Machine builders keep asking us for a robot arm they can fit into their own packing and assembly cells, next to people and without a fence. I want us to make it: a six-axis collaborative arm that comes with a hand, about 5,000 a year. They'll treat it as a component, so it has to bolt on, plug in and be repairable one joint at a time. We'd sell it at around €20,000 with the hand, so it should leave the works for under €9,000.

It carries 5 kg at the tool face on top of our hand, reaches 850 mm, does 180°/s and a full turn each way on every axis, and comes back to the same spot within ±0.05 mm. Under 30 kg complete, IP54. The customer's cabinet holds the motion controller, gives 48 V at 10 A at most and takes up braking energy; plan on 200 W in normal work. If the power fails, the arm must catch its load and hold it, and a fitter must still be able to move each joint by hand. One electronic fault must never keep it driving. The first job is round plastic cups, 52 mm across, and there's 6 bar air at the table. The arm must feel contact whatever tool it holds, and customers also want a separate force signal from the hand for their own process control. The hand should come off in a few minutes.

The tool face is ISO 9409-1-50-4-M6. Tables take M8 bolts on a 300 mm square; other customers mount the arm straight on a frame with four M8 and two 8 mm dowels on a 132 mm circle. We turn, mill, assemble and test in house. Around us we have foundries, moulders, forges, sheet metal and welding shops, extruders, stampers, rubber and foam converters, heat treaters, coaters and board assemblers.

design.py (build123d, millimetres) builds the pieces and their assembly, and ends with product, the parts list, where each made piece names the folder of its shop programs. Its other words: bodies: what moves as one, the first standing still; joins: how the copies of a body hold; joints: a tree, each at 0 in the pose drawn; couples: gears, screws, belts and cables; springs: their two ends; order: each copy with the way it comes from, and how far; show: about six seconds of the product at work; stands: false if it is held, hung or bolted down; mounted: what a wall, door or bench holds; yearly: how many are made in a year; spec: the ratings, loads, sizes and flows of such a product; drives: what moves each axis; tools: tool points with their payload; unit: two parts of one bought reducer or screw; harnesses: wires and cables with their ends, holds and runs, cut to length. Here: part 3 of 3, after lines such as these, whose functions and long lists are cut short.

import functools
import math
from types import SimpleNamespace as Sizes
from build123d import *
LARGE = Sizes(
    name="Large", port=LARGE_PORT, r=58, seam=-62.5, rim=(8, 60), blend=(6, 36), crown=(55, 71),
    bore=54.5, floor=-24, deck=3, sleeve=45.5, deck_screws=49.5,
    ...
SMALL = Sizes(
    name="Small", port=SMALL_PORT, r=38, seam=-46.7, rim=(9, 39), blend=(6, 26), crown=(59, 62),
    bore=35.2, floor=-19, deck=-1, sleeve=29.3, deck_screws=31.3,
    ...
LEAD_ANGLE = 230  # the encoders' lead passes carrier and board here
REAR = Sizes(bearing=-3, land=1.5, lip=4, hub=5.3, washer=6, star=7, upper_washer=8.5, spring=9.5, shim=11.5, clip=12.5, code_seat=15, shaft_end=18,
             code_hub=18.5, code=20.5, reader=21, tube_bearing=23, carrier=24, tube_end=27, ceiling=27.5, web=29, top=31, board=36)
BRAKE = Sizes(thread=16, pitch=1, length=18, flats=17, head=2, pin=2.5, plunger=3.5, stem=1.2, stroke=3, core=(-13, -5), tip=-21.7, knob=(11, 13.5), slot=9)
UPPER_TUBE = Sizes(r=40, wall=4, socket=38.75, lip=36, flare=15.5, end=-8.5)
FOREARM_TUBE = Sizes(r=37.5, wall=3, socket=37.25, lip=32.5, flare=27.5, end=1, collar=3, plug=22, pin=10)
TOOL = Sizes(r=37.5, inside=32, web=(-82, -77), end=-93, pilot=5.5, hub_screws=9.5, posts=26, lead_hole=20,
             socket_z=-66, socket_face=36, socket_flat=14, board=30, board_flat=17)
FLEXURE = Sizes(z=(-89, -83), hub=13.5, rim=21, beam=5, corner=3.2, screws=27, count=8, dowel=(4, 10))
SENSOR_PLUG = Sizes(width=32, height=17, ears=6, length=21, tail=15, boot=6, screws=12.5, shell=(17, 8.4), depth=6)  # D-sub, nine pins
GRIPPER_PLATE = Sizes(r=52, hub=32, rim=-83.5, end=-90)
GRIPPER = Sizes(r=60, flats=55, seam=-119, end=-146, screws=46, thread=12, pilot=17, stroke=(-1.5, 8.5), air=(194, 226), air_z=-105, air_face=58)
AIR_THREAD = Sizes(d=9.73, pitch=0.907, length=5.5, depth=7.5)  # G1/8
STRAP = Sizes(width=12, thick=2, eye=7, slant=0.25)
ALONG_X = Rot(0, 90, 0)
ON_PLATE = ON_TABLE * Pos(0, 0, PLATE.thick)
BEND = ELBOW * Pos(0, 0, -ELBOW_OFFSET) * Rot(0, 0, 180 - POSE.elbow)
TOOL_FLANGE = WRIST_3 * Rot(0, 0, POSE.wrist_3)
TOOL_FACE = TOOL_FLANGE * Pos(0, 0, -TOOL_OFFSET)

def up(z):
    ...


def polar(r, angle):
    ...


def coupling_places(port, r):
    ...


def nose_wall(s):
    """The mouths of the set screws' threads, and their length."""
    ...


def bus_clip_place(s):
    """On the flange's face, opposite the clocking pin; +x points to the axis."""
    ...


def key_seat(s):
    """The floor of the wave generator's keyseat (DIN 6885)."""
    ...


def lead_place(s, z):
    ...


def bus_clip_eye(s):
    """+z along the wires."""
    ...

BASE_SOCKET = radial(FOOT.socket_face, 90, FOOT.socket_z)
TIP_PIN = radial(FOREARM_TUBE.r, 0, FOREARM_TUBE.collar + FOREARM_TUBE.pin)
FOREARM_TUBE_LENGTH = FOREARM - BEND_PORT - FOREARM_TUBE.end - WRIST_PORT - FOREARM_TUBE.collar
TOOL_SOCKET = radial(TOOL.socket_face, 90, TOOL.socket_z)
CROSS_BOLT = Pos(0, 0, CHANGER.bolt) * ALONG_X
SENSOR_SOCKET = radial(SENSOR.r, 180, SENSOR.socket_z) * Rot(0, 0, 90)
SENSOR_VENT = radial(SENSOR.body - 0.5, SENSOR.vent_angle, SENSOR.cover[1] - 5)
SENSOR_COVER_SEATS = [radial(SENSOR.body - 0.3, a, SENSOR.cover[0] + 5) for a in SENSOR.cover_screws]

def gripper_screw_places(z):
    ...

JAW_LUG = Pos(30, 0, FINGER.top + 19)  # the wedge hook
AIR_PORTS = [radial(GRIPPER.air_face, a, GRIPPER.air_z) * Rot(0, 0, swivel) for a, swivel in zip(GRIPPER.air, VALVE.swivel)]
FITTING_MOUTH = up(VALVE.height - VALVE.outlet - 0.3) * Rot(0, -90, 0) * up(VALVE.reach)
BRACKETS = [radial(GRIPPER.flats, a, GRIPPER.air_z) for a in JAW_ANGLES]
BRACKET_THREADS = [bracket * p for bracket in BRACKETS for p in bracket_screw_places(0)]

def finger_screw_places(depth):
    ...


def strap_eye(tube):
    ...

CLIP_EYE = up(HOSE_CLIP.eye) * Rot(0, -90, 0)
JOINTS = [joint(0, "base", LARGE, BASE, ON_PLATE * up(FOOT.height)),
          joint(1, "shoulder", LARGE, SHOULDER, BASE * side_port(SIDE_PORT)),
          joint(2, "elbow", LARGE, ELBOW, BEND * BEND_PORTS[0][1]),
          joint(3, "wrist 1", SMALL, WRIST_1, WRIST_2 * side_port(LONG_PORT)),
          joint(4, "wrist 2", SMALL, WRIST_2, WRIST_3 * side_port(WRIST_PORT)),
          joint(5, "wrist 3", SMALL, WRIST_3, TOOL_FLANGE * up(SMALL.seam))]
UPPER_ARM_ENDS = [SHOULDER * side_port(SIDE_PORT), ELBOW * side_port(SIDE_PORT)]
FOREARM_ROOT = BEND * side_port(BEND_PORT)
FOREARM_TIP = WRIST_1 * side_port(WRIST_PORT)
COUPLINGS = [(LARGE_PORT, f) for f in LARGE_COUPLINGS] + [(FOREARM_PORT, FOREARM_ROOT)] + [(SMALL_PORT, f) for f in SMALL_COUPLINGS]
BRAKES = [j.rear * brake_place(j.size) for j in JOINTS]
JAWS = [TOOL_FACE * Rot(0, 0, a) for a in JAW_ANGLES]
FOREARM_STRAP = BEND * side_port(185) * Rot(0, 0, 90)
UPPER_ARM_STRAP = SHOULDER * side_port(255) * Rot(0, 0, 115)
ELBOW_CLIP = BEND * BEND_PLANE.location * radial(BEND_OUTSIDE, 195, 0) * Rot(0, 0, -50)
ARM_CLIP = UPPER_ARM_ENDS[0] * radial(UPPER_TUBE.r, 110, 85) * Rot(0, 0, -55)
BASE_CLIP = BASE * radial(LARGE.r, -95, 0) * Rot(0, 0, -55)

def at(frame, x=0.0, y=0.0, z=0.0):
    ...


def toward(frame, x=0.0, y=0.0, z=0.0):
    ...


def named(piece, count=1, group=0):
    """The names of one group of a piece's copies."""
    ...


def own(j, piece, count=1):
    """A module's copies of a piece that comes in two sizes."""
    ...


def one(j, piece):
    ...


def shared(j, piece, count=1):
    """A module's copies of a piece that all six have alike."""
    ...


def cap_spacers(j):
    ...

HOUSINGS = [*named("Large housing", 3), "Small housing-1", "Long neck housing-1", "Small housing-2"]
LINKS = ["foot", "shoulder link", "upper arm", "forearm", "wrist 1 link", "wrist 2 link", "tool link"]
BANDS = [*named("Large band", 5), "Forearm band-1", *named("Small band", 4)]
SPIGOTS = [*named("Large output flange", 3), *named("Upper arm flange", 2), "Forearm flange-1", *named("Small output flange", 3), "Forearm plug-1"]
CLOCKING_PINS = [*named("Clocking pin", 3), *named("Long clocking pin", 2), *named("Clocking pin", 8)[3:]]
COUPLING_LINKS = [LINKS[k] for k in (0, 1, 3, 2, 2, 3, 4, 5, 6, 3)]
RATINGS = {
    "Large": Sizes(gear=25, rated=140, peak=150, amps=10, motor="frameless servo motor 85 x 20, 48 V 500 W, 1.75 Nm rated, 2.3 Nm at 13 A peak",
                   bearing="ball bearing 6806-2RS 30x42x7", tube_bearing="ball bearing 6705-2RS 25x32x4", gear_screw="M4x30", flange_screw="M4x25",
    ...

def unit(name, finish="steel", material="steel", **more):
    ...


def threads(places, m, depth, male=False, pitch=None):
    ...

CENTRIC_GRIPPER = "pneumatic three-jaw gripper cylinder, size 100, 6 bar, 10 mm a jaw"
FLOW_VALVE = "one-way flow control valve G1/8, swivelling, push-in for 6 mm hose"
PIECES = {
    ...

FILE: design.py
    "Gripper body": unit(CENTRIC_GRIPPER, "#6b695a paint", "aluminium", grams=1150,
                         threads=threads(AIR_PORTS, AIR_THREAD.d, AIR_THREAD.depth, pitch=AIR_THREAD.pitch) + threads(BRACKET_THREADS, 3, 7)
                         + threads(gripper_screw_places(GRIPPER_PLATE.end), 6, GRIPPER.thread)),
    "Gripper jaw": unit(CENTRIC_GRIPPER, "blackened steel", grams=80, threads=threads(finger_screw_places(0), 5, 11)),
    "Gripper bracket": unit("bracket for the gripper, size 100", "black plastic", "PA6", grams=4),
    "Air fitting": unit(FLOW_VALVE, "black plastic", "PA6", grams=6),
    "Throttle bolt": unit(FLOW_VALVE, "chrome", "brass", grams=14, threads=threads([up(0)], AIR_THREAD.d, AIR_THREAD.length, True, AIR_THREAD.pitch)),
    "Table bolt": {"bought": "ISO4762 M8x25"},  # the table and its slot nuts are left out
    "Cap screw": {"bought": "ISO7380 M3x6", "finish": "zinc steel"}, "Bracket screw": {"bought": "ISO4762 M3x8", "finish": "zinc steel"},
    "Cup": unit("workpiece: plastic cup 52 x 85", "white plastic", "PP", prop=True),
    "Forearm strap": unit("hook-and-loop hose strap 16 x 330", "black fabric", "fabric"),
    "Upper arm strap": unit("hook-and-loop hose strap 16 x 350", "black fabric", "fabric"),
    **{f"{place} clip": unit("self-adhesive hose clip 14 mm", "black plastic", "PA6") for place in ("Elbow", "Arm", "Base")},
    **{name: {"bought": size} for name, size in {
        "Foot dowel": "ISO2338 8x16", "Washer M8": "ISO7089 M8", "Foot bolt": "ISO4762 M8x25",
        "Rear plate screw": "ISO4762 M3x12", "Reader screw": "ISO4762 M2x10", "Carrier screw": "ISO4762 M3x8", "Bus clip screw": "ISO4762 M3x6",
        "Code ring screw": "ISO4026 M2x4", "Long clocking pin": "ISO2338 3x18", "Forearm pin": "ISO2338 3x8",
        "Flexure dowel": "ISO2338 4x10", "Tool plate dowel": "ISO2338 3x8",
        "Coupling screw M4": "ISO10642 M4x12", "Coupling screw M3": "ISO10642 M3x8", "Clocking pin": "ISO2338 3x8",
        "Flexure rim screw": "ISO10642 M3x12", "Flexure hub screw": "ISO4762 M4x12", "Tool board screw": "ISO4762 M3x5",
        "Changer screw": "ISO4762 M6x20", "Sensor screw": "ISO4762 M5x16", "Finger screw": "ISO4762 M5x16"}.items()},
}


def links_of(j):
    """The links that carry a module's housing and its output: base and shoulder turn about a standing output."""
    before, after = LINKS[j.index:j.index + 2]
    return (after, before) if j.index < 2 else (before, after)


def coupling_screws(k):
    port = COUPLINGS[k][0]
    first = sum(p.count for p, _ in COUPLINGS[:k] if p.m == port.m)
    return [f"Coupling screw M{port.m}-{first + i + 1}" for i in range(port.count)]


def bodies():
    # Only the fingers' grip holds the cup; it counts with the tool link
    body = {link: [] for link in LINKS}
    body["foot"] += ["Mounting plate-1", "Foot-1"]
    body["upper arm"] += [*named("Upper arm flange", 2), "Upper arm tube-1", "Upper arm strap-1", "Arm clip-1"]
    body["shoulder link"] += ["Base clip-1"]
    body["forearm"] += ["Elbow bend-1", "Forearm flange-1", "Forearm tube-1", "Forearm plug-1", "Forearm strap-1", "Elbow clip-1", *named("Forearm pin", 2)]
    body["tool link"] += ["Tool housing-1", "Flexure-1", "Strain gauge foil-1", "Tool plate-1", "Tool O ring-1", "Tool board-1", "Tool socket-1", "Tool plate dowel-1", *named("Flexure dowel", 2),
                          *named("Flexure rim screw", FLEXURE.count), *named("Flexure hub screw", 4), *named("Tool board screw", 3), *named("Board spacer", 3, 6),
                          "Changer head-1", "Changer adapter-1", "Changer bolt-1", "Force sensor-1", "Gripper plate-1", "Gripper body-1", "Cup-1",
                          *named("Gripper bracket", 3), *named("Bracket screw", 6), *named("Air fitting", 2), *named("Throttle bolt", 2), *named("Changer screw", 4), *named("Gripper screw", 6),
                          "Sensor vent-1", "Sensor plug-1", *named("Plug screw", 2), *named("Sensor cover screw", len(SENSOR_COVER_SEATS)), *named("Sensor screw", 8)]
    for k, link in enumerate(COUPLING_LINKS):
        body[link] += [BANDS[k], CLOCKING_PINS[k], *coupling_screws(k)]
    for j in JOINTS:
        case, output = links_of(j)
        front_ring, rear_ring = own(j, "shaft bearing outer ring", 2)
        body[case] += [HOUSINGS[j.index], rear_ring, *own(j, "gear screw", j.size.port.count), *cap_spacers(j),
                       *(one(j, p) for p in ("cap", "cap gasket", "output bearing outer ring", "flexspline", "housing O ring", "shaft seal", "stator",
                                             "bore retaining ring", "rear plate", "tube bearing outer ring", "encoder reader", "carrier", "bus grommet", "thermal pad", "drive board")),
                       *shared(j, "Rear plate screw", 4), *shared(j, "Brake solenoid"), *shared(j, "Brake spring"), *shared(j, "Reader screw", 2),
                       *shared(j, "Carrier screw", 3), *shared(j, "Board spacer", 3), *shared(j, "Cap washer", 3), *shared(j, "Cap screw", 3)]
        body[output] += [front_ring, *own(j, "flange screw", j.size.port.count), *own(j, "flange O ring", 2), *shared(j, "Wire tube screw", 2), *shared(j, "Bus clip screw"),
                         *(one(j, p) for p in ("output flange", "wire tube", "slide ring", "circular spline", "output bearing inner ring", "preload washer",
                                               "output encoder ring", "tube bearing inner ring", "bus clip"))]
        body[f"{j.name} rotor"] = [*own(j, "shaft bearing inner ring", 2), *own(j, "brake washer", 2), *shared(j, "Code ring screw"),
                                   *(one(j, p) for p in ("motor shaft", "rotor", "key", "wave generator", "shaft retaining ring", "brake wave washer", "brake shim",
                                                         "circlip", "motor encoder ring"))]
        body[f"{j.name} brake star"] = own(j, "brake star")
        body[f"{j.name} brake pin"] = shared(j, "Brake pin")
    for k in range(3):
        body[f"jaw {k + 1}"] = [f"Gripper jaw-{k + 1}", f"Finger-{k + 1}", *named("Finger screw", 2, k)]
    return body


def joins():
    # All screws are set with thread locker, which also seals the gear screws' through holes; it isn't listed
    pairs = [["Upper arm tube-1", flange, "glue"] for flange in named("Upper arm flange", 2)]
    pairs += [["Forearm tube-1", "Forearm flange-1", "glue"], ["Forearm tube-1", "Forearm plug-1", "glue"], ["Strain gauge foil-1", "Flexure-1", "glue"],
              ["Elbow clip-1", "Elbow bend-1", "glue"], ["Arm clip-1", "Upper arm tube-1", "glue"], ["Base clip-1", "Large housing-1", "glue"],
              ["Forearm strap-1", "Forearm tube-1", "tie"], ["Upper arm strap-1", "Upper arm tube-1", "tie"]]  # closed by hook and loop
    pairs += [[pin, "Mounting plate-1", "press"] for pin in named("Foot dowel", 2)]
    pairs += [[pin, piece, "press"] for pin, piece in zip(CLOCKING_PINS + named("Forearm pin", 2), SPIGOTS + ["Forearm flange-1", "Forearm plug-1"])]
    pairs += [[pin, "Flexure-1", "press"] for pin in named("Flexure dowel", 2)] + [["Tool plate dowel-1", "Tool plate-1", "press"]]
    for j in JOINTS:
        case, shaft, hub = HOUSINGS[j.index], one(j, "motor shaft"), one(j, "output encoder ring")
        pairs += [[one(j, "stator"), case, "glue"], [one(j, "shaft seal"), case, "press"], [one(j, "cap gasket"), case, "glue"],
                  [one(j, "rotor"), shaft, "glue"], [one(j, "wave generator"), shaft, "press"], *([ring, shaft, "press"] for ring in own(j, "shaft bearing inner ring", 2)),
                  [hub, one(j, "wire tube"), "glue"], [one(j, "tube bearing inner ring"), hub, "press"], [one(j, "thermal pad"), one(j, "carrier"), "glue"]]
    return pairs


def joints():
    found = [{"name": j.name, "type": "hinge", "on": LINKS[j.index], "moves": LINKS[j.index + 1], "at": at(j.frame, z=j.size.gear_face + j.size.gear_grip),
              "axis": toward(j.frame, z=1), "range": [-360, 360]} for j in JOINTS]
    for j, brake in zip(JOINTS, BRAKES):
        case, axis = links_of(j)[0], toward(j.frame, z=1)
        found += [{"name": f"{j.name} rotor", "type": "hinge", "on": case, "moves": f"{j.name} rotor", "at": at(j.frame), "axis": axis},
                  {"name": f"{j.name} slip clutch", "type": "hinge", "on": f"{j.name} rotor", "moves": f"{j.name} brake star", "at": at(j.rear, z=REAR.star), "axis": axis,
                   "holds_by": [own(j, "brake washer", 2)[1], one(j, "brake star")]},
                  {"name": f"{j.name} brake", "type": "slide", "on": case, "moves": f"{j.name} brake pin", "at": at(brake), "axis": axis, "range": [-BRAKE.stroke, 0]}]
    return found + [{"name": f"jaw {k + 1}", "type": "slide", "on": "tool link", "moves": f"jaw {k + 1}", "at": at(jaw * JAW_LUG),
                     "axis": toward(jaw, x=1), "range": GRIPPER.stroke} for k, jaw in enumerate(JAWS)]


def drives():
    axes = [{"joint": j.name, "by": [one(j, "stator"), one(j, "rotor")], "rated": RATINGS[j.size.name].rated, "peak": RATINGS[j.size.name].peak,
             "speed": 180, "brake": True} for j in JOINTS]
    pins = [{"joint": f"{j.name} brake", "by": shared(j, "Brake solenoid") + shared(j, "Brake pin"), "rated": 2, "peak": 2.4, "speed": 100} for j in JOINTS]
    jaws = [{"joint": f"jaw {k}", "by": ["Gripper body-1", f"Gripper jaw-{k}"], "rated": 130, "peak": 130, "speed": 60} for k in (1, 2, 3)]  # at the regulator's 1.3 bar
    return axes + jaws + pins


def put(names, frame, travel):
    """A step along a frame's z: from +z if travel is positive, else from -z."""
    return {"put": [names] if isinstance(names, str) else names, "from": toward(frame, z=math.copysign(1, travel)), "travel": abs(travel)}


def group(name, first, *steps):
    return {"group": name, "steps": [{"put": [first]}, *steps]}


def pin_step(piece):
    k = SPIGOTS.index(piece)
    return put(CLOCKING_PINS[k], COUPLINGS[k][1] * ALONG_X, 20)


def module_steps(j):
    """A joint is built on the bench: motor from the rear, the meshed gear and then its wave generator from the front, then brake, encoders, bus and board."""
    f, count, far = j.frame, j.size.port.count, 150
    front_bearing, rear_bearing = map(list, zip(own(j, "shaft bearing inner ring", 2), own(j, "shaft bearing outer ring", 2)))
    lower_washer, upper_washer = own(j, "brake washer", 2)
    outer_o_ring, inner_o_ring = own(j, "flange O ring", 2)
    from_rear = lambda *names: [put(n, f, far) for n in names]
    from_front = lambda *names: [put(n, f, -far) for n in names]
    sprung = lambda piece: {"put": own(j, piece), "in_place": "opened"}
    return [
        group(f"{j.name} shaft set", one(j, "motor shaft"), *from_front(one(j, "rotor"))),
        group(f"{j.name} rotor set", one(j, "rear plate"), *from_front(rear_bearing), sprung("bore retaining ring"),
              *from_front(f"@{j.name} shaft set"), sprung("shaft retaining ring")),
        # The unit comes meshed; the two small screws that keep it so are left out
        group(f"{j.name} spline set", one(j, "circular spline"), *from_rear(inner_o_ring), *from_front(outer_o_ring)),
        group(f"{j.name} gear unit", one(j, "flexspline"), *from_front(own(j, "output bearing outer ring") + own(j, "output bearing inner ring"), f"@{j.name} spline set"),
              *from_rear(one(j, "housing O ring"))),
        group(f"{j.name} output set", one(j, "output flange"), *from_rear(one(j, "preload washer"))),
        group(f"{j.name} encoder set", one(j, "wire tube"),
              *from_rear(one(j, "output encoder ring"), one(j, "encoder reader"), own(j, "tube bearing inner ring") + own(j, "tube bearing outer ring"),
                         one(j, "carrier"), shared(j, "Reader screw", 2), shared(j, "Brake solenoid") + shared(j, "Brake pin") + shared(j, "Brake spring"))),
        group(f"{j.name} module", HOUSINGS[j.index], *from_rear(one(j, "stator")), *from_front(one(j, "shaft seal")),
              *from_rear(f"@{j.name} rotor set", shared(j, "Rear plate screw", 4)), put(one(j, "key"), f * key_seat(j.size), 6),
              *from_front(f"@{j.name} gear unit", own(j, "gear screw", count), one(j, "wave generator"), front_bearing,
                          f"@{j.name} output set", own(j, "flange screw", count), one(j, "slide ring")), pin_step(one(j, "output flange")),
              *from_rear(lower_washer, one(j, "brake star"), upper_washer, one(j, "brake wave washer"), one(j, "brake shim")), sprung("circlip"),
              *from_rear(one(j, "motor encoder ring")), put(shared(j, "Code ring screw"), f * ALONG_X, 12),
              *from_rear(f"@{j.name} encoder set", shared(j, "Carrier screw", 3)),
              *(put(name, j.flange * place, 20) for name, place in zip(shared(j, "Wire tube screw", 2), nose_wall(j.size)[0])),
              *from_rear(one(j, "bus grommet")), *from_front(one(j, "bus clip"), shared(j, "Bus clip screw")),
              *from_rear(one(j, "thermal pad"), shared(j, "Board spacer", 3), one(j, "drive board"), cap_spacers(j)))]


def couple(name, piece, travel):
    """Brings name onto the coupling of that spigot piece, drives the radial screws and stretches the band over them."""
    k = SPIGOTS.index(piece)
    port, frame = COUPLINGS[k]
    return [put(name, frame, travel), *(put(s, frame * place, 20) for s, place in zip(coupling_screws(k), coupling_places(port, port.seat))),
            {"put": [BANDS[k]], "in_place": "opened"}]


def order():
    world, tool, upper = Location(), TOOL_FLANGE, UPPER_ARM_ENDS[0]
    steps = [{"put": ["Mounting plate-1"]}, put(named("Foot dowel", 2), world, 30), group("sealed foot", "Foot-1", put("Foot O ring-1", world, -10)),
             put("@sealed foot", world, 30), put(named("Washer M8", 8), world, 110),
             put(named("Table bolt", 4), world, 40), put(named("Foot bolt", 4), world, 130), put("Base socket-1", BASE_SOCKET, 40)]
    for j in JOINTS:
        steps += module_steps(j)
    steps += [
        group("upper tube", "Upper arm tube-1", put("Upper arm flange-1", upper, -40), put("Upper arm flange-2", upper, 40),
              pin_step("Upper arm flange-1"), pin_step("Upper arm flange-2")),
        group("lower tube", "Forearm flange-1", *(put(name, FOREARM_ROOT, 40) for name in ("Forearm pin-1", "Forearm tube-1", "Forearm plug-1")),
              put("Forearm pin-2", FOREARM_TIP * TIP_PIN, 20),
              pin_step("Forearm flange-1"), pin_step("Forearm plug-1"), *couple("Elbow bend-1", "Forearm flange-1", -40)),
        group("gauged flexure", "Flexure-1", put(named("Flexure dowel", 2), tool, 20), put("Strain gauge foil-1", tool, 20)),
        group("tool flange", "Tool plate-1", put("Tool plate dowel-1", tool, 20), put("@gauged flexure", tool, 20), put(named("Flexure rim screw", FLEXURE.count), tool, 30),
              {"put": ["Tool O ring-1"], "in_place": "opened"}, put("Tool housing-1", tool, 40), put(named("Flexure hub screw", 4), tool, 60), put("Tool socket-1", tool * TOOL_SOCKET, 20),
              put(named("Board spacer", 3, 6), tool, 50), put("Tool board-1", tool, 50), put(named("Tool board screw", 3), tool, 50)),
        group("hand", "Force sensor-1", put("Sensor vent-1", TOOL_FACE * SENSOR_VENT, 10),
              *(put(name, TOOL_FACE * p, 10) for name, p in zip(named("Sensor cover screw", len(SENSOR_COVER_SEATS)), SENSOR_COVER_SEATS)),
              put("Changer adapter-1", tool, 30), put(named("Sensor screw", 4), tool, 60), put("Gripper plate-1", tool, -30),
              put(named("Sensor screw", 4, 1), tool, -40), put(["Gripper body-1", *named("Gripper jaw", 3)], tool, -30),
              *(put(names, TOOL_FACE * p, 20) for k, p in enumerate(BRACKETS) for names in (f"Gripper bracket-{k + 1}", named("Bracket screw", 2, k))),
              *(put([f"Air fitting-{k}", f"Throttle bolt-{k}"], TOOL_FACE * p, 10) for k, p in enumerate(AIR_PORTS, 1)),
              put(named("Gripper screw", 6), tool, 80), put(named("Finger", 3), tool, -30), put(named("Finger screw", 6), tool, -40)),
        *couple("@base module", "Large output flange-1", 40), *couple("@shoulder module", "Large output flange-2", 40),
        *couple("@upper tube", "Upper arm flange-1", 40), *couple("@elbow module", "Upper arm flange-2", -40),
        *couple("@lower tube", "Large output flange-3", -40),
        *couple("@wrist 1 module", "Forearm plug-1", -40), *couple("@wrist 2 module", "Small output flange-1", -40),
        *couple("@wrist 3 module", "Small output flange-2", -40), *couple("@tool flange", "Small output flange-3", -40)]
    for j in JOINTS:
        steps += [put(names, j.frame, 70) for names in (one(j, "cap gasket"), one(j, "cap"), shared(j, "Cap washer", 3), shared(j, "Cap screw", 3))]
    return steps + [put("Changer head-1", tool, -20), put(named("Changer screw", 4), tool, -40), put("@hand", tool, -30),
                    put("Changer bolt-1", TOOL_FACE * CROSS_BOLT, -90), *(put(names, TOOL_FACE * SENSOR_SOCKET, 30) for names in ("Sensor plug-1", named("Plug screw", 2))),
                    put("Elbow clip-1", ELBOW_CLIP, 20), put("Arm clip-1", ARM_CLIP, 20), put("Base clip-1", BASE_CLIP, 20),
                    {"put": ["Forearm strap-1"], "in_place": "wound"},
                    {"put": ["Upper arm strap-1"], "in_place": "wound"}, put("Cup-1", tool, -30)]

# ---------------------------------------------------------------- wiring
# Rails   +48V  from the control box through the base socket, 4.2 A usual, 10 A at most, in AWG16 up to the elbow; the box limits it.
#               Its stop circuit cuts it, and its dump resistor stays across the arm; each drive board has a surge diode.
#         +48V_FUSED  from the elbow's J6 behind a slow 6.3 A fuse, in AWG16 to the bend, then AWG20: three wrists and tool, 4.5 A rated, 8.4 A for seconds;
#                     from each wrist's J1 behind a slow 5 A fuse, in AWG22: 3.2 A rated, 5.8 A for seconds. The tool board has a 1 A fuse at its inlet.
#         +12V  a converter on each drive board, 1 A; the gate drivers get it through a switch that the monitor holds on
#         +3V3  a converter on each board, 0.15 A: processors, bus transceiver, encoders or gauges
#         +24V  a converter on the tool board, 1 A: tool socket
# Loads   motor           three half bridges on its joint's board, J3, motor leads
#         brake solenoid  +48V through two switches in series on its joint's board, J4, brake leads
#         two encoders    the motor's on the controller's SPI, the output's on the monitor's, J5, encoder leads
#         strain gauges   six-channel bridge converter on the tool board, J3, gauge leads
#         tool socket     two inputs, two outputs and two analogue inputs on the tool board, J2, socket leads
#         gripper and force sensor  valves, regulator and amplifier by the table, two hoses and a cable strapped to the arm
# Stop    Controller and monitor both hear the bus and check each other. On a stop, a lost frame or a mismatch, either one alone
#         takes the torque off and drops the pin, also while a turning motor still feeds the rail.
# The bus is a twisted quad, with the power pair on one diagonal and the RS-485 pair on the other. It runs from board to board:
# J1 or J6 through the hollow shaft, J2 through the side port. A joint twists it only between its grommet and its clip.
BUS_NETS = ["+48V", "GND", "RS485_A", "RS485_B"]
FUSED = "+48V_FUSED"
PHASES = ["U", "V", "W"]
BRAKE_NETS = ["+48V", "BRAKE"]
ENCODER_NETS = ["+3V3", "GND", *(f"{line}_{ring}" for ring in ("MOTOR", "OUTPUT") for line in ("CS", "SCK", "MISO"))]
GAUGE_NETS = ["EXCITE", "GND", *(f"GAUGE_{k + 1}{side}" for k in range(6) for side in "PN")]
TOOL_NETS = ["AI2", "AI3", "DI1", "DI0", "+24V", "DO1", "DO0", "GND"]  # M8, IEC 61076-2-104
COLOURS = ["red", "black", "white", "blue", "yellow", "green", "grey", "brown"]
# Free lengths. loop: the bus round the flange's nose, as a share of the clip's radius, degrees before the clip, and distance off its plane
LEADS = {"Large": Sizes(motor=66, brake=21, encoder=42, gauge="AWG18 silicone", pitch=2.5, plugs={"J1": 26, "J6": 19}, twist=300,
                        loop=((0.5, 260, 8), (1, 200, 2), (1, 140, 1), (1, 80, 1), (1, 30, 0))),
         "Small": Sizes(motor=58, brake=28, encoder=37, gauge="AWG24 silicone", pitch=1.7, plugs={"J1": 27}, twist=170,
                        loop=((0.5, 160, 7), (1, 110, 3), (1.05, 50, 0)))}
WRIST_TAIL = ((40, 8.5, 18), (31.5, 8.5, 24), (31.5, 8.5, 43))


def socket(j, ref, after=None):
    """A plug on a drive board."""
    return {"board": one(j, "drive board"), "ref": ref, "after": after or one(j, "drive board")}


def leads(on, frame, out, row, pitch):
    return {"on": on, "by": "lead", "at": at(frame), "out": toward(frame, *out), "row": toward(frame, *row), "pitch": pitch}


def harness(name, after, first, second, way, nets, gauges, amps):
    """One run between two ends, wired pin for pin. way: its free length, then where it is led."""
    return {"name": name, "after": after, "ends": {"a": first, "b": second}, "runs": [["a", *way, "b"]],
            "wires": [[net, f"a.{pin}", f"b.{pin}", f"{gauge} {colour}", current] for pin, (net, gauge, colour, current) in enumerate(zip(nets, gauges, 2 * COLOURS, amps), 1)]}


def bus(name, after, first, second, holds, runs, gauge, amps, net=BUS_NETS[0]):
    """Four wires, twisted between the holds and fanned out from there to the plugs."""
    wires = harness(f"{name} bus", after, first, second, [], [net, *BUS_NETS[1:]], [f"AWG{size} silicone" for size in (gauge, gauge, 22, 22)], [amps, amps, 0.05, 0.05])
    runs = [{"via": run, "cover": "twisted"} for run in runs]
    if second.get("board", "").startswith(SMALL.name):  # a wrist's cap leaves little room: the wires are bent down by hand, side by side
        runs[-1] = {"via": runs[-1]["via"], "dressed": True}
    return {**wires, "holds": holds, "runs": runs}


def module_harnesses(j):
    s, size, name = j.size, LEADS[j.size.name], j.name.capitalize()
    winding = leads(one(j, "stator"), j.frame * Pos(s.stator - 3.7, 0, s.stack[1] + s.winding), (0.6, 0, 0.8), (0, 1, 0), size.pitch)
    coil = leads(shared(j, "Brake solenoid")[0], BRAKES[j.index] * Pos(6, 0, BRAKE.head), (0, 0, 1), (0, 1, 0), 1.2)
    reader = leads(one(j, "encoder reader"), j.rear * lead_place(s, REAR.carrier), (0, 0, 1), (0, 1, 0), 1)
    return [harness(f"{name} motor", one(j, "stator"), winding, socket(j, "J3"), [size.motor, at(j.rear, s.skirt + 3, 0, 3), at(j.rear, s.skirt + 3, -5, REAR.top)],
                    PHASES, [size.gauge] * 3, [RATINGS[s.name].amps] * 3),
            harness(f"{name} brake", one(j, "thermal pad"), coil, socket(j, "J4"), [size.brake], BRAKE_NETS, ["AWG28 PTFE"] * 2, [0.17] * 2),
            harness(f"{name} encoders", one(j, "thermal pad"), reader, socket(j, "J5"), [size.encoder, at(j.rear, *polar(s.board - 1, LEAD_ANGLE), REAR.board)],
                    ENCODER_NETS, ["AWG30 PTFE"] * 8, [0.03] * 8)]


def joint_bus(j, ref, far, tail, gauge, amps, net=BUS_NETS[0]):
    """Laid on the bench, while both ends of the wire tube are open: plug, grommet, tube, a loop round the flange's nose, clip, and the tail to the far end."""
    s, size = j.size, LEADS[j.size.name]
    eye = bus_clip_place(s) * bus_clip_eye(s)
    r, z = -eye.position.X, eye.position.Z
    loop = [at(j.flange, *polar(share * r, 180 + angle), z - drop) for share, angle, drop in size.loop]
    holds = {"grommet": {"by": one(j, "bus grommet"), "at": at(j.rear, z=(REAR.web + REAR.top) / 2), "along": toward(j.frame, z=-1), "after": one(j, "bus grommet")},
             "clip": {"by": one(j, "bus clip"), "at": at(j.flange * eye), "along": toward(j.flange, y=1), "after": one(j, "bus clip")}}
    runs = [["a", size.plugs[ref], "grommet"], ["grommet", size.twist, at(j.frame), at(j.frame, z=s.nose), *loop, "clip"], ["clip", *tail, "b"]]
    near = {**socket(j, ref), "out": toward(j.frame, y=-1) if ref == "J1" else toward(j.frame, x=1)}
    return bus(j.name.capitalize(), shared(j, "Wire tube screw", 2)[1], near, far, holds, runs, gauge, amps, net)


def through_port(j):
    """From a wrist's neck up past the carrier, to just behind the plug."""
    return [at(j.rear, *point) for point in WRIST_TAIL]


def inline(on, frame, out, mates, after):
    """One half of a plug pair, joined just before its coupling closes."""
    return {"on": on, "by": "Mini-Fit 2x2", "amps": 11, "at": at(frame), "out": toward(frame, z=out), "row": toward(frame, x=1), "mates": mates, "after": after}


def taped(tube, mouth, bore):
    """A hold on the wall just inside an arm's tube."""
    return {"by": "tape", "on": tube, "at": at(mouth, x=bore), "along": toward(mouth, z=1)}


def bus_harnesses():
    base, shoulder, elbow, wrist_1, wrist_2, wrist_3 = JOINTS
    onward = f"{FUSED}>{BUS_NETS[0]}"
    inlet = leads("Base socket-1", ON_PLATE * BASE_SOCKET * up(-12), (0, 0, -1), (0, 1, 0), 3.2)
    in_foot, in_bend = ON_PLATE * Pos(0, -10, 12) * Rot(-90, 0, 0), BEND * Pos(20, -37, 14) * Rot(0, 135, 0)
    upper = [taped("Upper arm tube-1", mouth, UPPER_TUBE.wall + LARGE.bundle + 0.3 - UPPER_TUBE.r) for mouth in (end * up(10) for end in UPPER_ARM_ENDS)]
    lower = [taped("Forearm tube-1", FOREARM_ROOT * up(z), FOREARM_TUBE.r - FOREARM_TUBE.wall - 2.5) for z in (50, FOREARM_TUBE_LENGTH - 45)]
    return [
        bus("Foot", "Base socket-1", inlet, inline("Mounting plate-1", in_foot, 1, "Base bus.b", "@base module"), {}, [["a", 110, at(ON_PLATE, 30, 25, 25), "b"]], 16, 10),
        joint_bus(base, "J1", inline("Mounting plate-1", in_foot, -1, "Foot bus.b", "@base module"), [135], 16, 10),
        joint_bus(shoulder, "J1", socket(base, "J2", "@shoulder module"), [38], 16, 10),
        bus("Upper arm", "Upper arm flange-2", socket(shoulder, "J2", "@upper tube"), socket(elbow, "J2", "@elbow module"), dict(zip(("low", "high"), upper)),
            [["a", 65, "low"], ["low", 256, "high"], ["high", 65, "b"]], 16, 10),
        joint_bus(elbow, "J6", inline("Elbow bend-1", in_bend, -1, "Forearm bus.a", "@lower tube"), [75], 16, 4.5, FUSED),
        bus("Forearm", "Forearm pin-2", inline("Elbow bend-1", in_bend, 1, "Elbow bus.b", "@lower tube"), socket(wrist_1, "J2", "@wrist 1 module"),
            dict(zip(("root", "tip"), lower)), [["a", 150, at(FOREARM_ROOT, 15, 20, 0), "root"], ["root", 176, "tip"], ["tip", 114, at(FOREARM_TIP), *through_port(wrist_1), "b"]], 20, 4.5, onward),
        joint_bus(wrist_1, "J1", socket(wrist_2, "J2", "@wrist 2 module"), [62, *through_port(wrist_2)], 22, 3.2, onward),
        joint_bus(wrist_2, "J1", socket(wrist_3, "J2", "@wrist 3 module"), [38, *through_port(wrist_3)], 22, 1.9, onward),
        joint_bus(wrist_3, "J1", {"board": "Tool board-1", "ref": "J1"}, [70, *(at(TOOL_FLANGE, *p, SMALL.nose - 3) for p in ((-12, 16), (5, 12), (3, -1)))], 22, 0.6, FUSED)]


def tool_harnesses():
    board = "Tool board-1"
    pins = leads("Tool socket-1", TOOL_FLANGE * TOOL_SOCKET * up(-5), (0, 0, -1), (0, 1, 0), 0.9)
    foil = leads("Strain gauge foil-1", TOOL_FLANGE * Pos(0, TOOL.lead_hole, FLEXURE.z[1] + 0.3), (0, 0, 1), (1, 0, 0), 0.65)
    return [harness("Tool socket", board, pins, {"board": board, "ref": "J2", "fitted_in_place": True}, [21], TOOL_NETS, ["AWG28 PTFE"] * 8, [0.01] * 4 + [0.6, 0.3, 0.3, 0.6]),
            harness("Gauges", board, foil, {"board": board, "ref": "J3"}, [20], GAUGE_NETS, ["AWG32 PTFE"] * 14, [0.02] * 14)]


# The hoses' way from the hand to the table, each stretch with its free length first. Loop, bow, coil and tail hold the slack for a whole turn
# each way of wrists, elbow, shoulder and base
HOSE_FORK = ((-381, -240, 310), (-0.05, -1, 1))
HOSE_LOOP = [920, (-390, -345, 380), (-335, -475, 450), (-190, -475, 505), (-105, -345, 515), (-85, -185, 525)]
HOSE_CLIMB = 232
HOSE_BOW = [680, (55, 220, 640), (0, 280, 590), (-55, 210, 500)]
HOSE_DROP = 110
HOSE_COIL = [640, (-20, 170, 255), (-5, 260, 170), (-105, 215, 140), (-60, 115, 195)]
HOSE_TAIL = [780, (75, 70, 65), (25, 205, 25), (75, 315, 75), (185, 205, 80)]
HOSE_END = ((215, 105, -5), (-0.3, 0.45, 0.75))


def hose_harness():
    """Two nylon hoses, stiff enough to carry their loops, and the sensor's cable tied to them."""
    eye = lambda name, frame, slant=0: {"by": name, "at": at(frame), "along": toward(frame, y=-slant, z=-1)}
    plug, mouths = TOOL_FACE * SENSOR_SOCKET, [TOOL_FACE * port * FITTING_MOUTH for port in AIR_PORTS]
    ends = {name: {"on": on, "by": "fitting", "at": at(mouth), "out": toward(mouth, z=1)} for name, on, mouth in zip(("open", "close"), named("Air fitting", 2), mouths)}
    return {"name": "Tool hoses", "after": "Upper arm strap-1",
            "ends": {**ends, "sensor": {"on": "Force sensor-1", "drawn": "Sensor plug-1", "by": "D-sub 9", "at": at(plug, z=SENSOR_PLUG.length + SENSOR_PLUG.boot), "out": toward(plug, z=1)},
                     "table": {"by": "open", "at": HOSE_END[0], "out": HOSE_END[1]}},
            "holds": {"fork": {"at": HOSE_FORK[0], "along": HOSE_FORK[1]},
                      "forearm": eye("Forearm strap-1", FOREARM_STRAP * strap_eye(FOREARM_TUBE), STRAP.slant),
                      "upper arm": eye("Upper arm strap-1", UPPER_ARM_STRAP * strap_eye(UPPER_TUBE)),
                      "elbow": eye("Elbow clip-1", ELBOW_CLIP * CLIP_EYE), "shoulder": eye("Arm clip-1", ARM_CLIP * CLIP_EYE), "base": eye("Base clip-1", BASE_CLIP * CLIP_EYE)},
            "runs": [["open", 108, "fork"], ["close", 126, "fork"], ["sensor", 84, "fork"],
                     {"via": ["fork", *HOSE_LOOP, "forearm", HOSE_CLIMB, "elbow", *HOSE_BOW, "upper arm", HOSE_DROP, "shoulder", *HOSE_COIL, "base", *HOSE_TAIL, "table"], "cover": "ties"}],
            "cables": [*({"kind": "black PA hose 6x4", "d": 6, "from": end, "to": "table"} for end in ends),
                       {"kind": "grey 4x0.14 screened robot cable", "d": 4.4, "from": "sensor", "to": "table", "amps": 0.1}]}


def harnesses():
    return [h for j in JOINTS for h in module_harnesses(j)] + tool_harnesses() + bus_harnesses() + [hose_harness()]


def grip(opening):
    return {"move": {f"jaw {k}": opening for k in (1, 2, 3)}, "seconds": 0.3}


def move(*angles, seconds):
    return {"move": {j.name: angle for j, angle in zip(JOINTS, angles)}, "seconds": seconds}


product = {
    "name": "Six-axis collaborative robot arm (UR5e) with three-jaw gripper",
    "yearly": 5000,
    "pieces": PIECES,
    "bodies": bodies(),
    "joins": joins(),
    "joints": joints(),
    "drives": drives(),
    # The teeth and the oval of the gears are not drawn
    "couples": [{"follows": f"{j.name} rotor", "drive": j.name, "ratio": -101 if j.index < 2 else 101,
                 "between": [one(j, "wave generator"), one(j, "flexspline" if j.index < 2 else "circular spline")], "unit": True} for j in JOINTS],
    "springs": [{"copy": shared(j, "Brake spring")[0], "from": [links_of(j)[0], at(brake)],
                 "to": [f"{j.name} brake pin", at(brake, z=BRAKE.core[1])]} for j, brake in zip(JOINTS, BRAKES)],
    "tools": [{"on": "Tool plate-1", "at": at(TOOL_FACE), "payload_kg": 5}],
    "harnesses": harnesses(),
    "order": order(),
    "show": [grip(GRIPPER.stroke[1]), grip(0),
             move(0, 2, 18, 20, 0, -90, seconds=1.2),
             move(-55, -28, 38, 10, 0, 0, seconds=1.5),
             move(-20, -15, 45, 5, 45, 90, seconds=1.5),
             move(0, 2, 18, 20, 0, 0, seconds=1.3),
             move(0, 0, 0, 0, 0, 0, seconds=0.9)],
    "stands": False,
    "mounted": ["Mounting plate-1", *named("Table bolt", 4)],
    # 20.6 kg of arm with its cable, which is left out; plate 2.9 kg and hand 2.7 kg are estimates
    "spec": {"grams": 26200, "volts": 48, "watts": 200, "ip": 54, "mates": [["Tool plate-1", "PCD 50"], ["Foot-1", "PCD 132"]]},
}
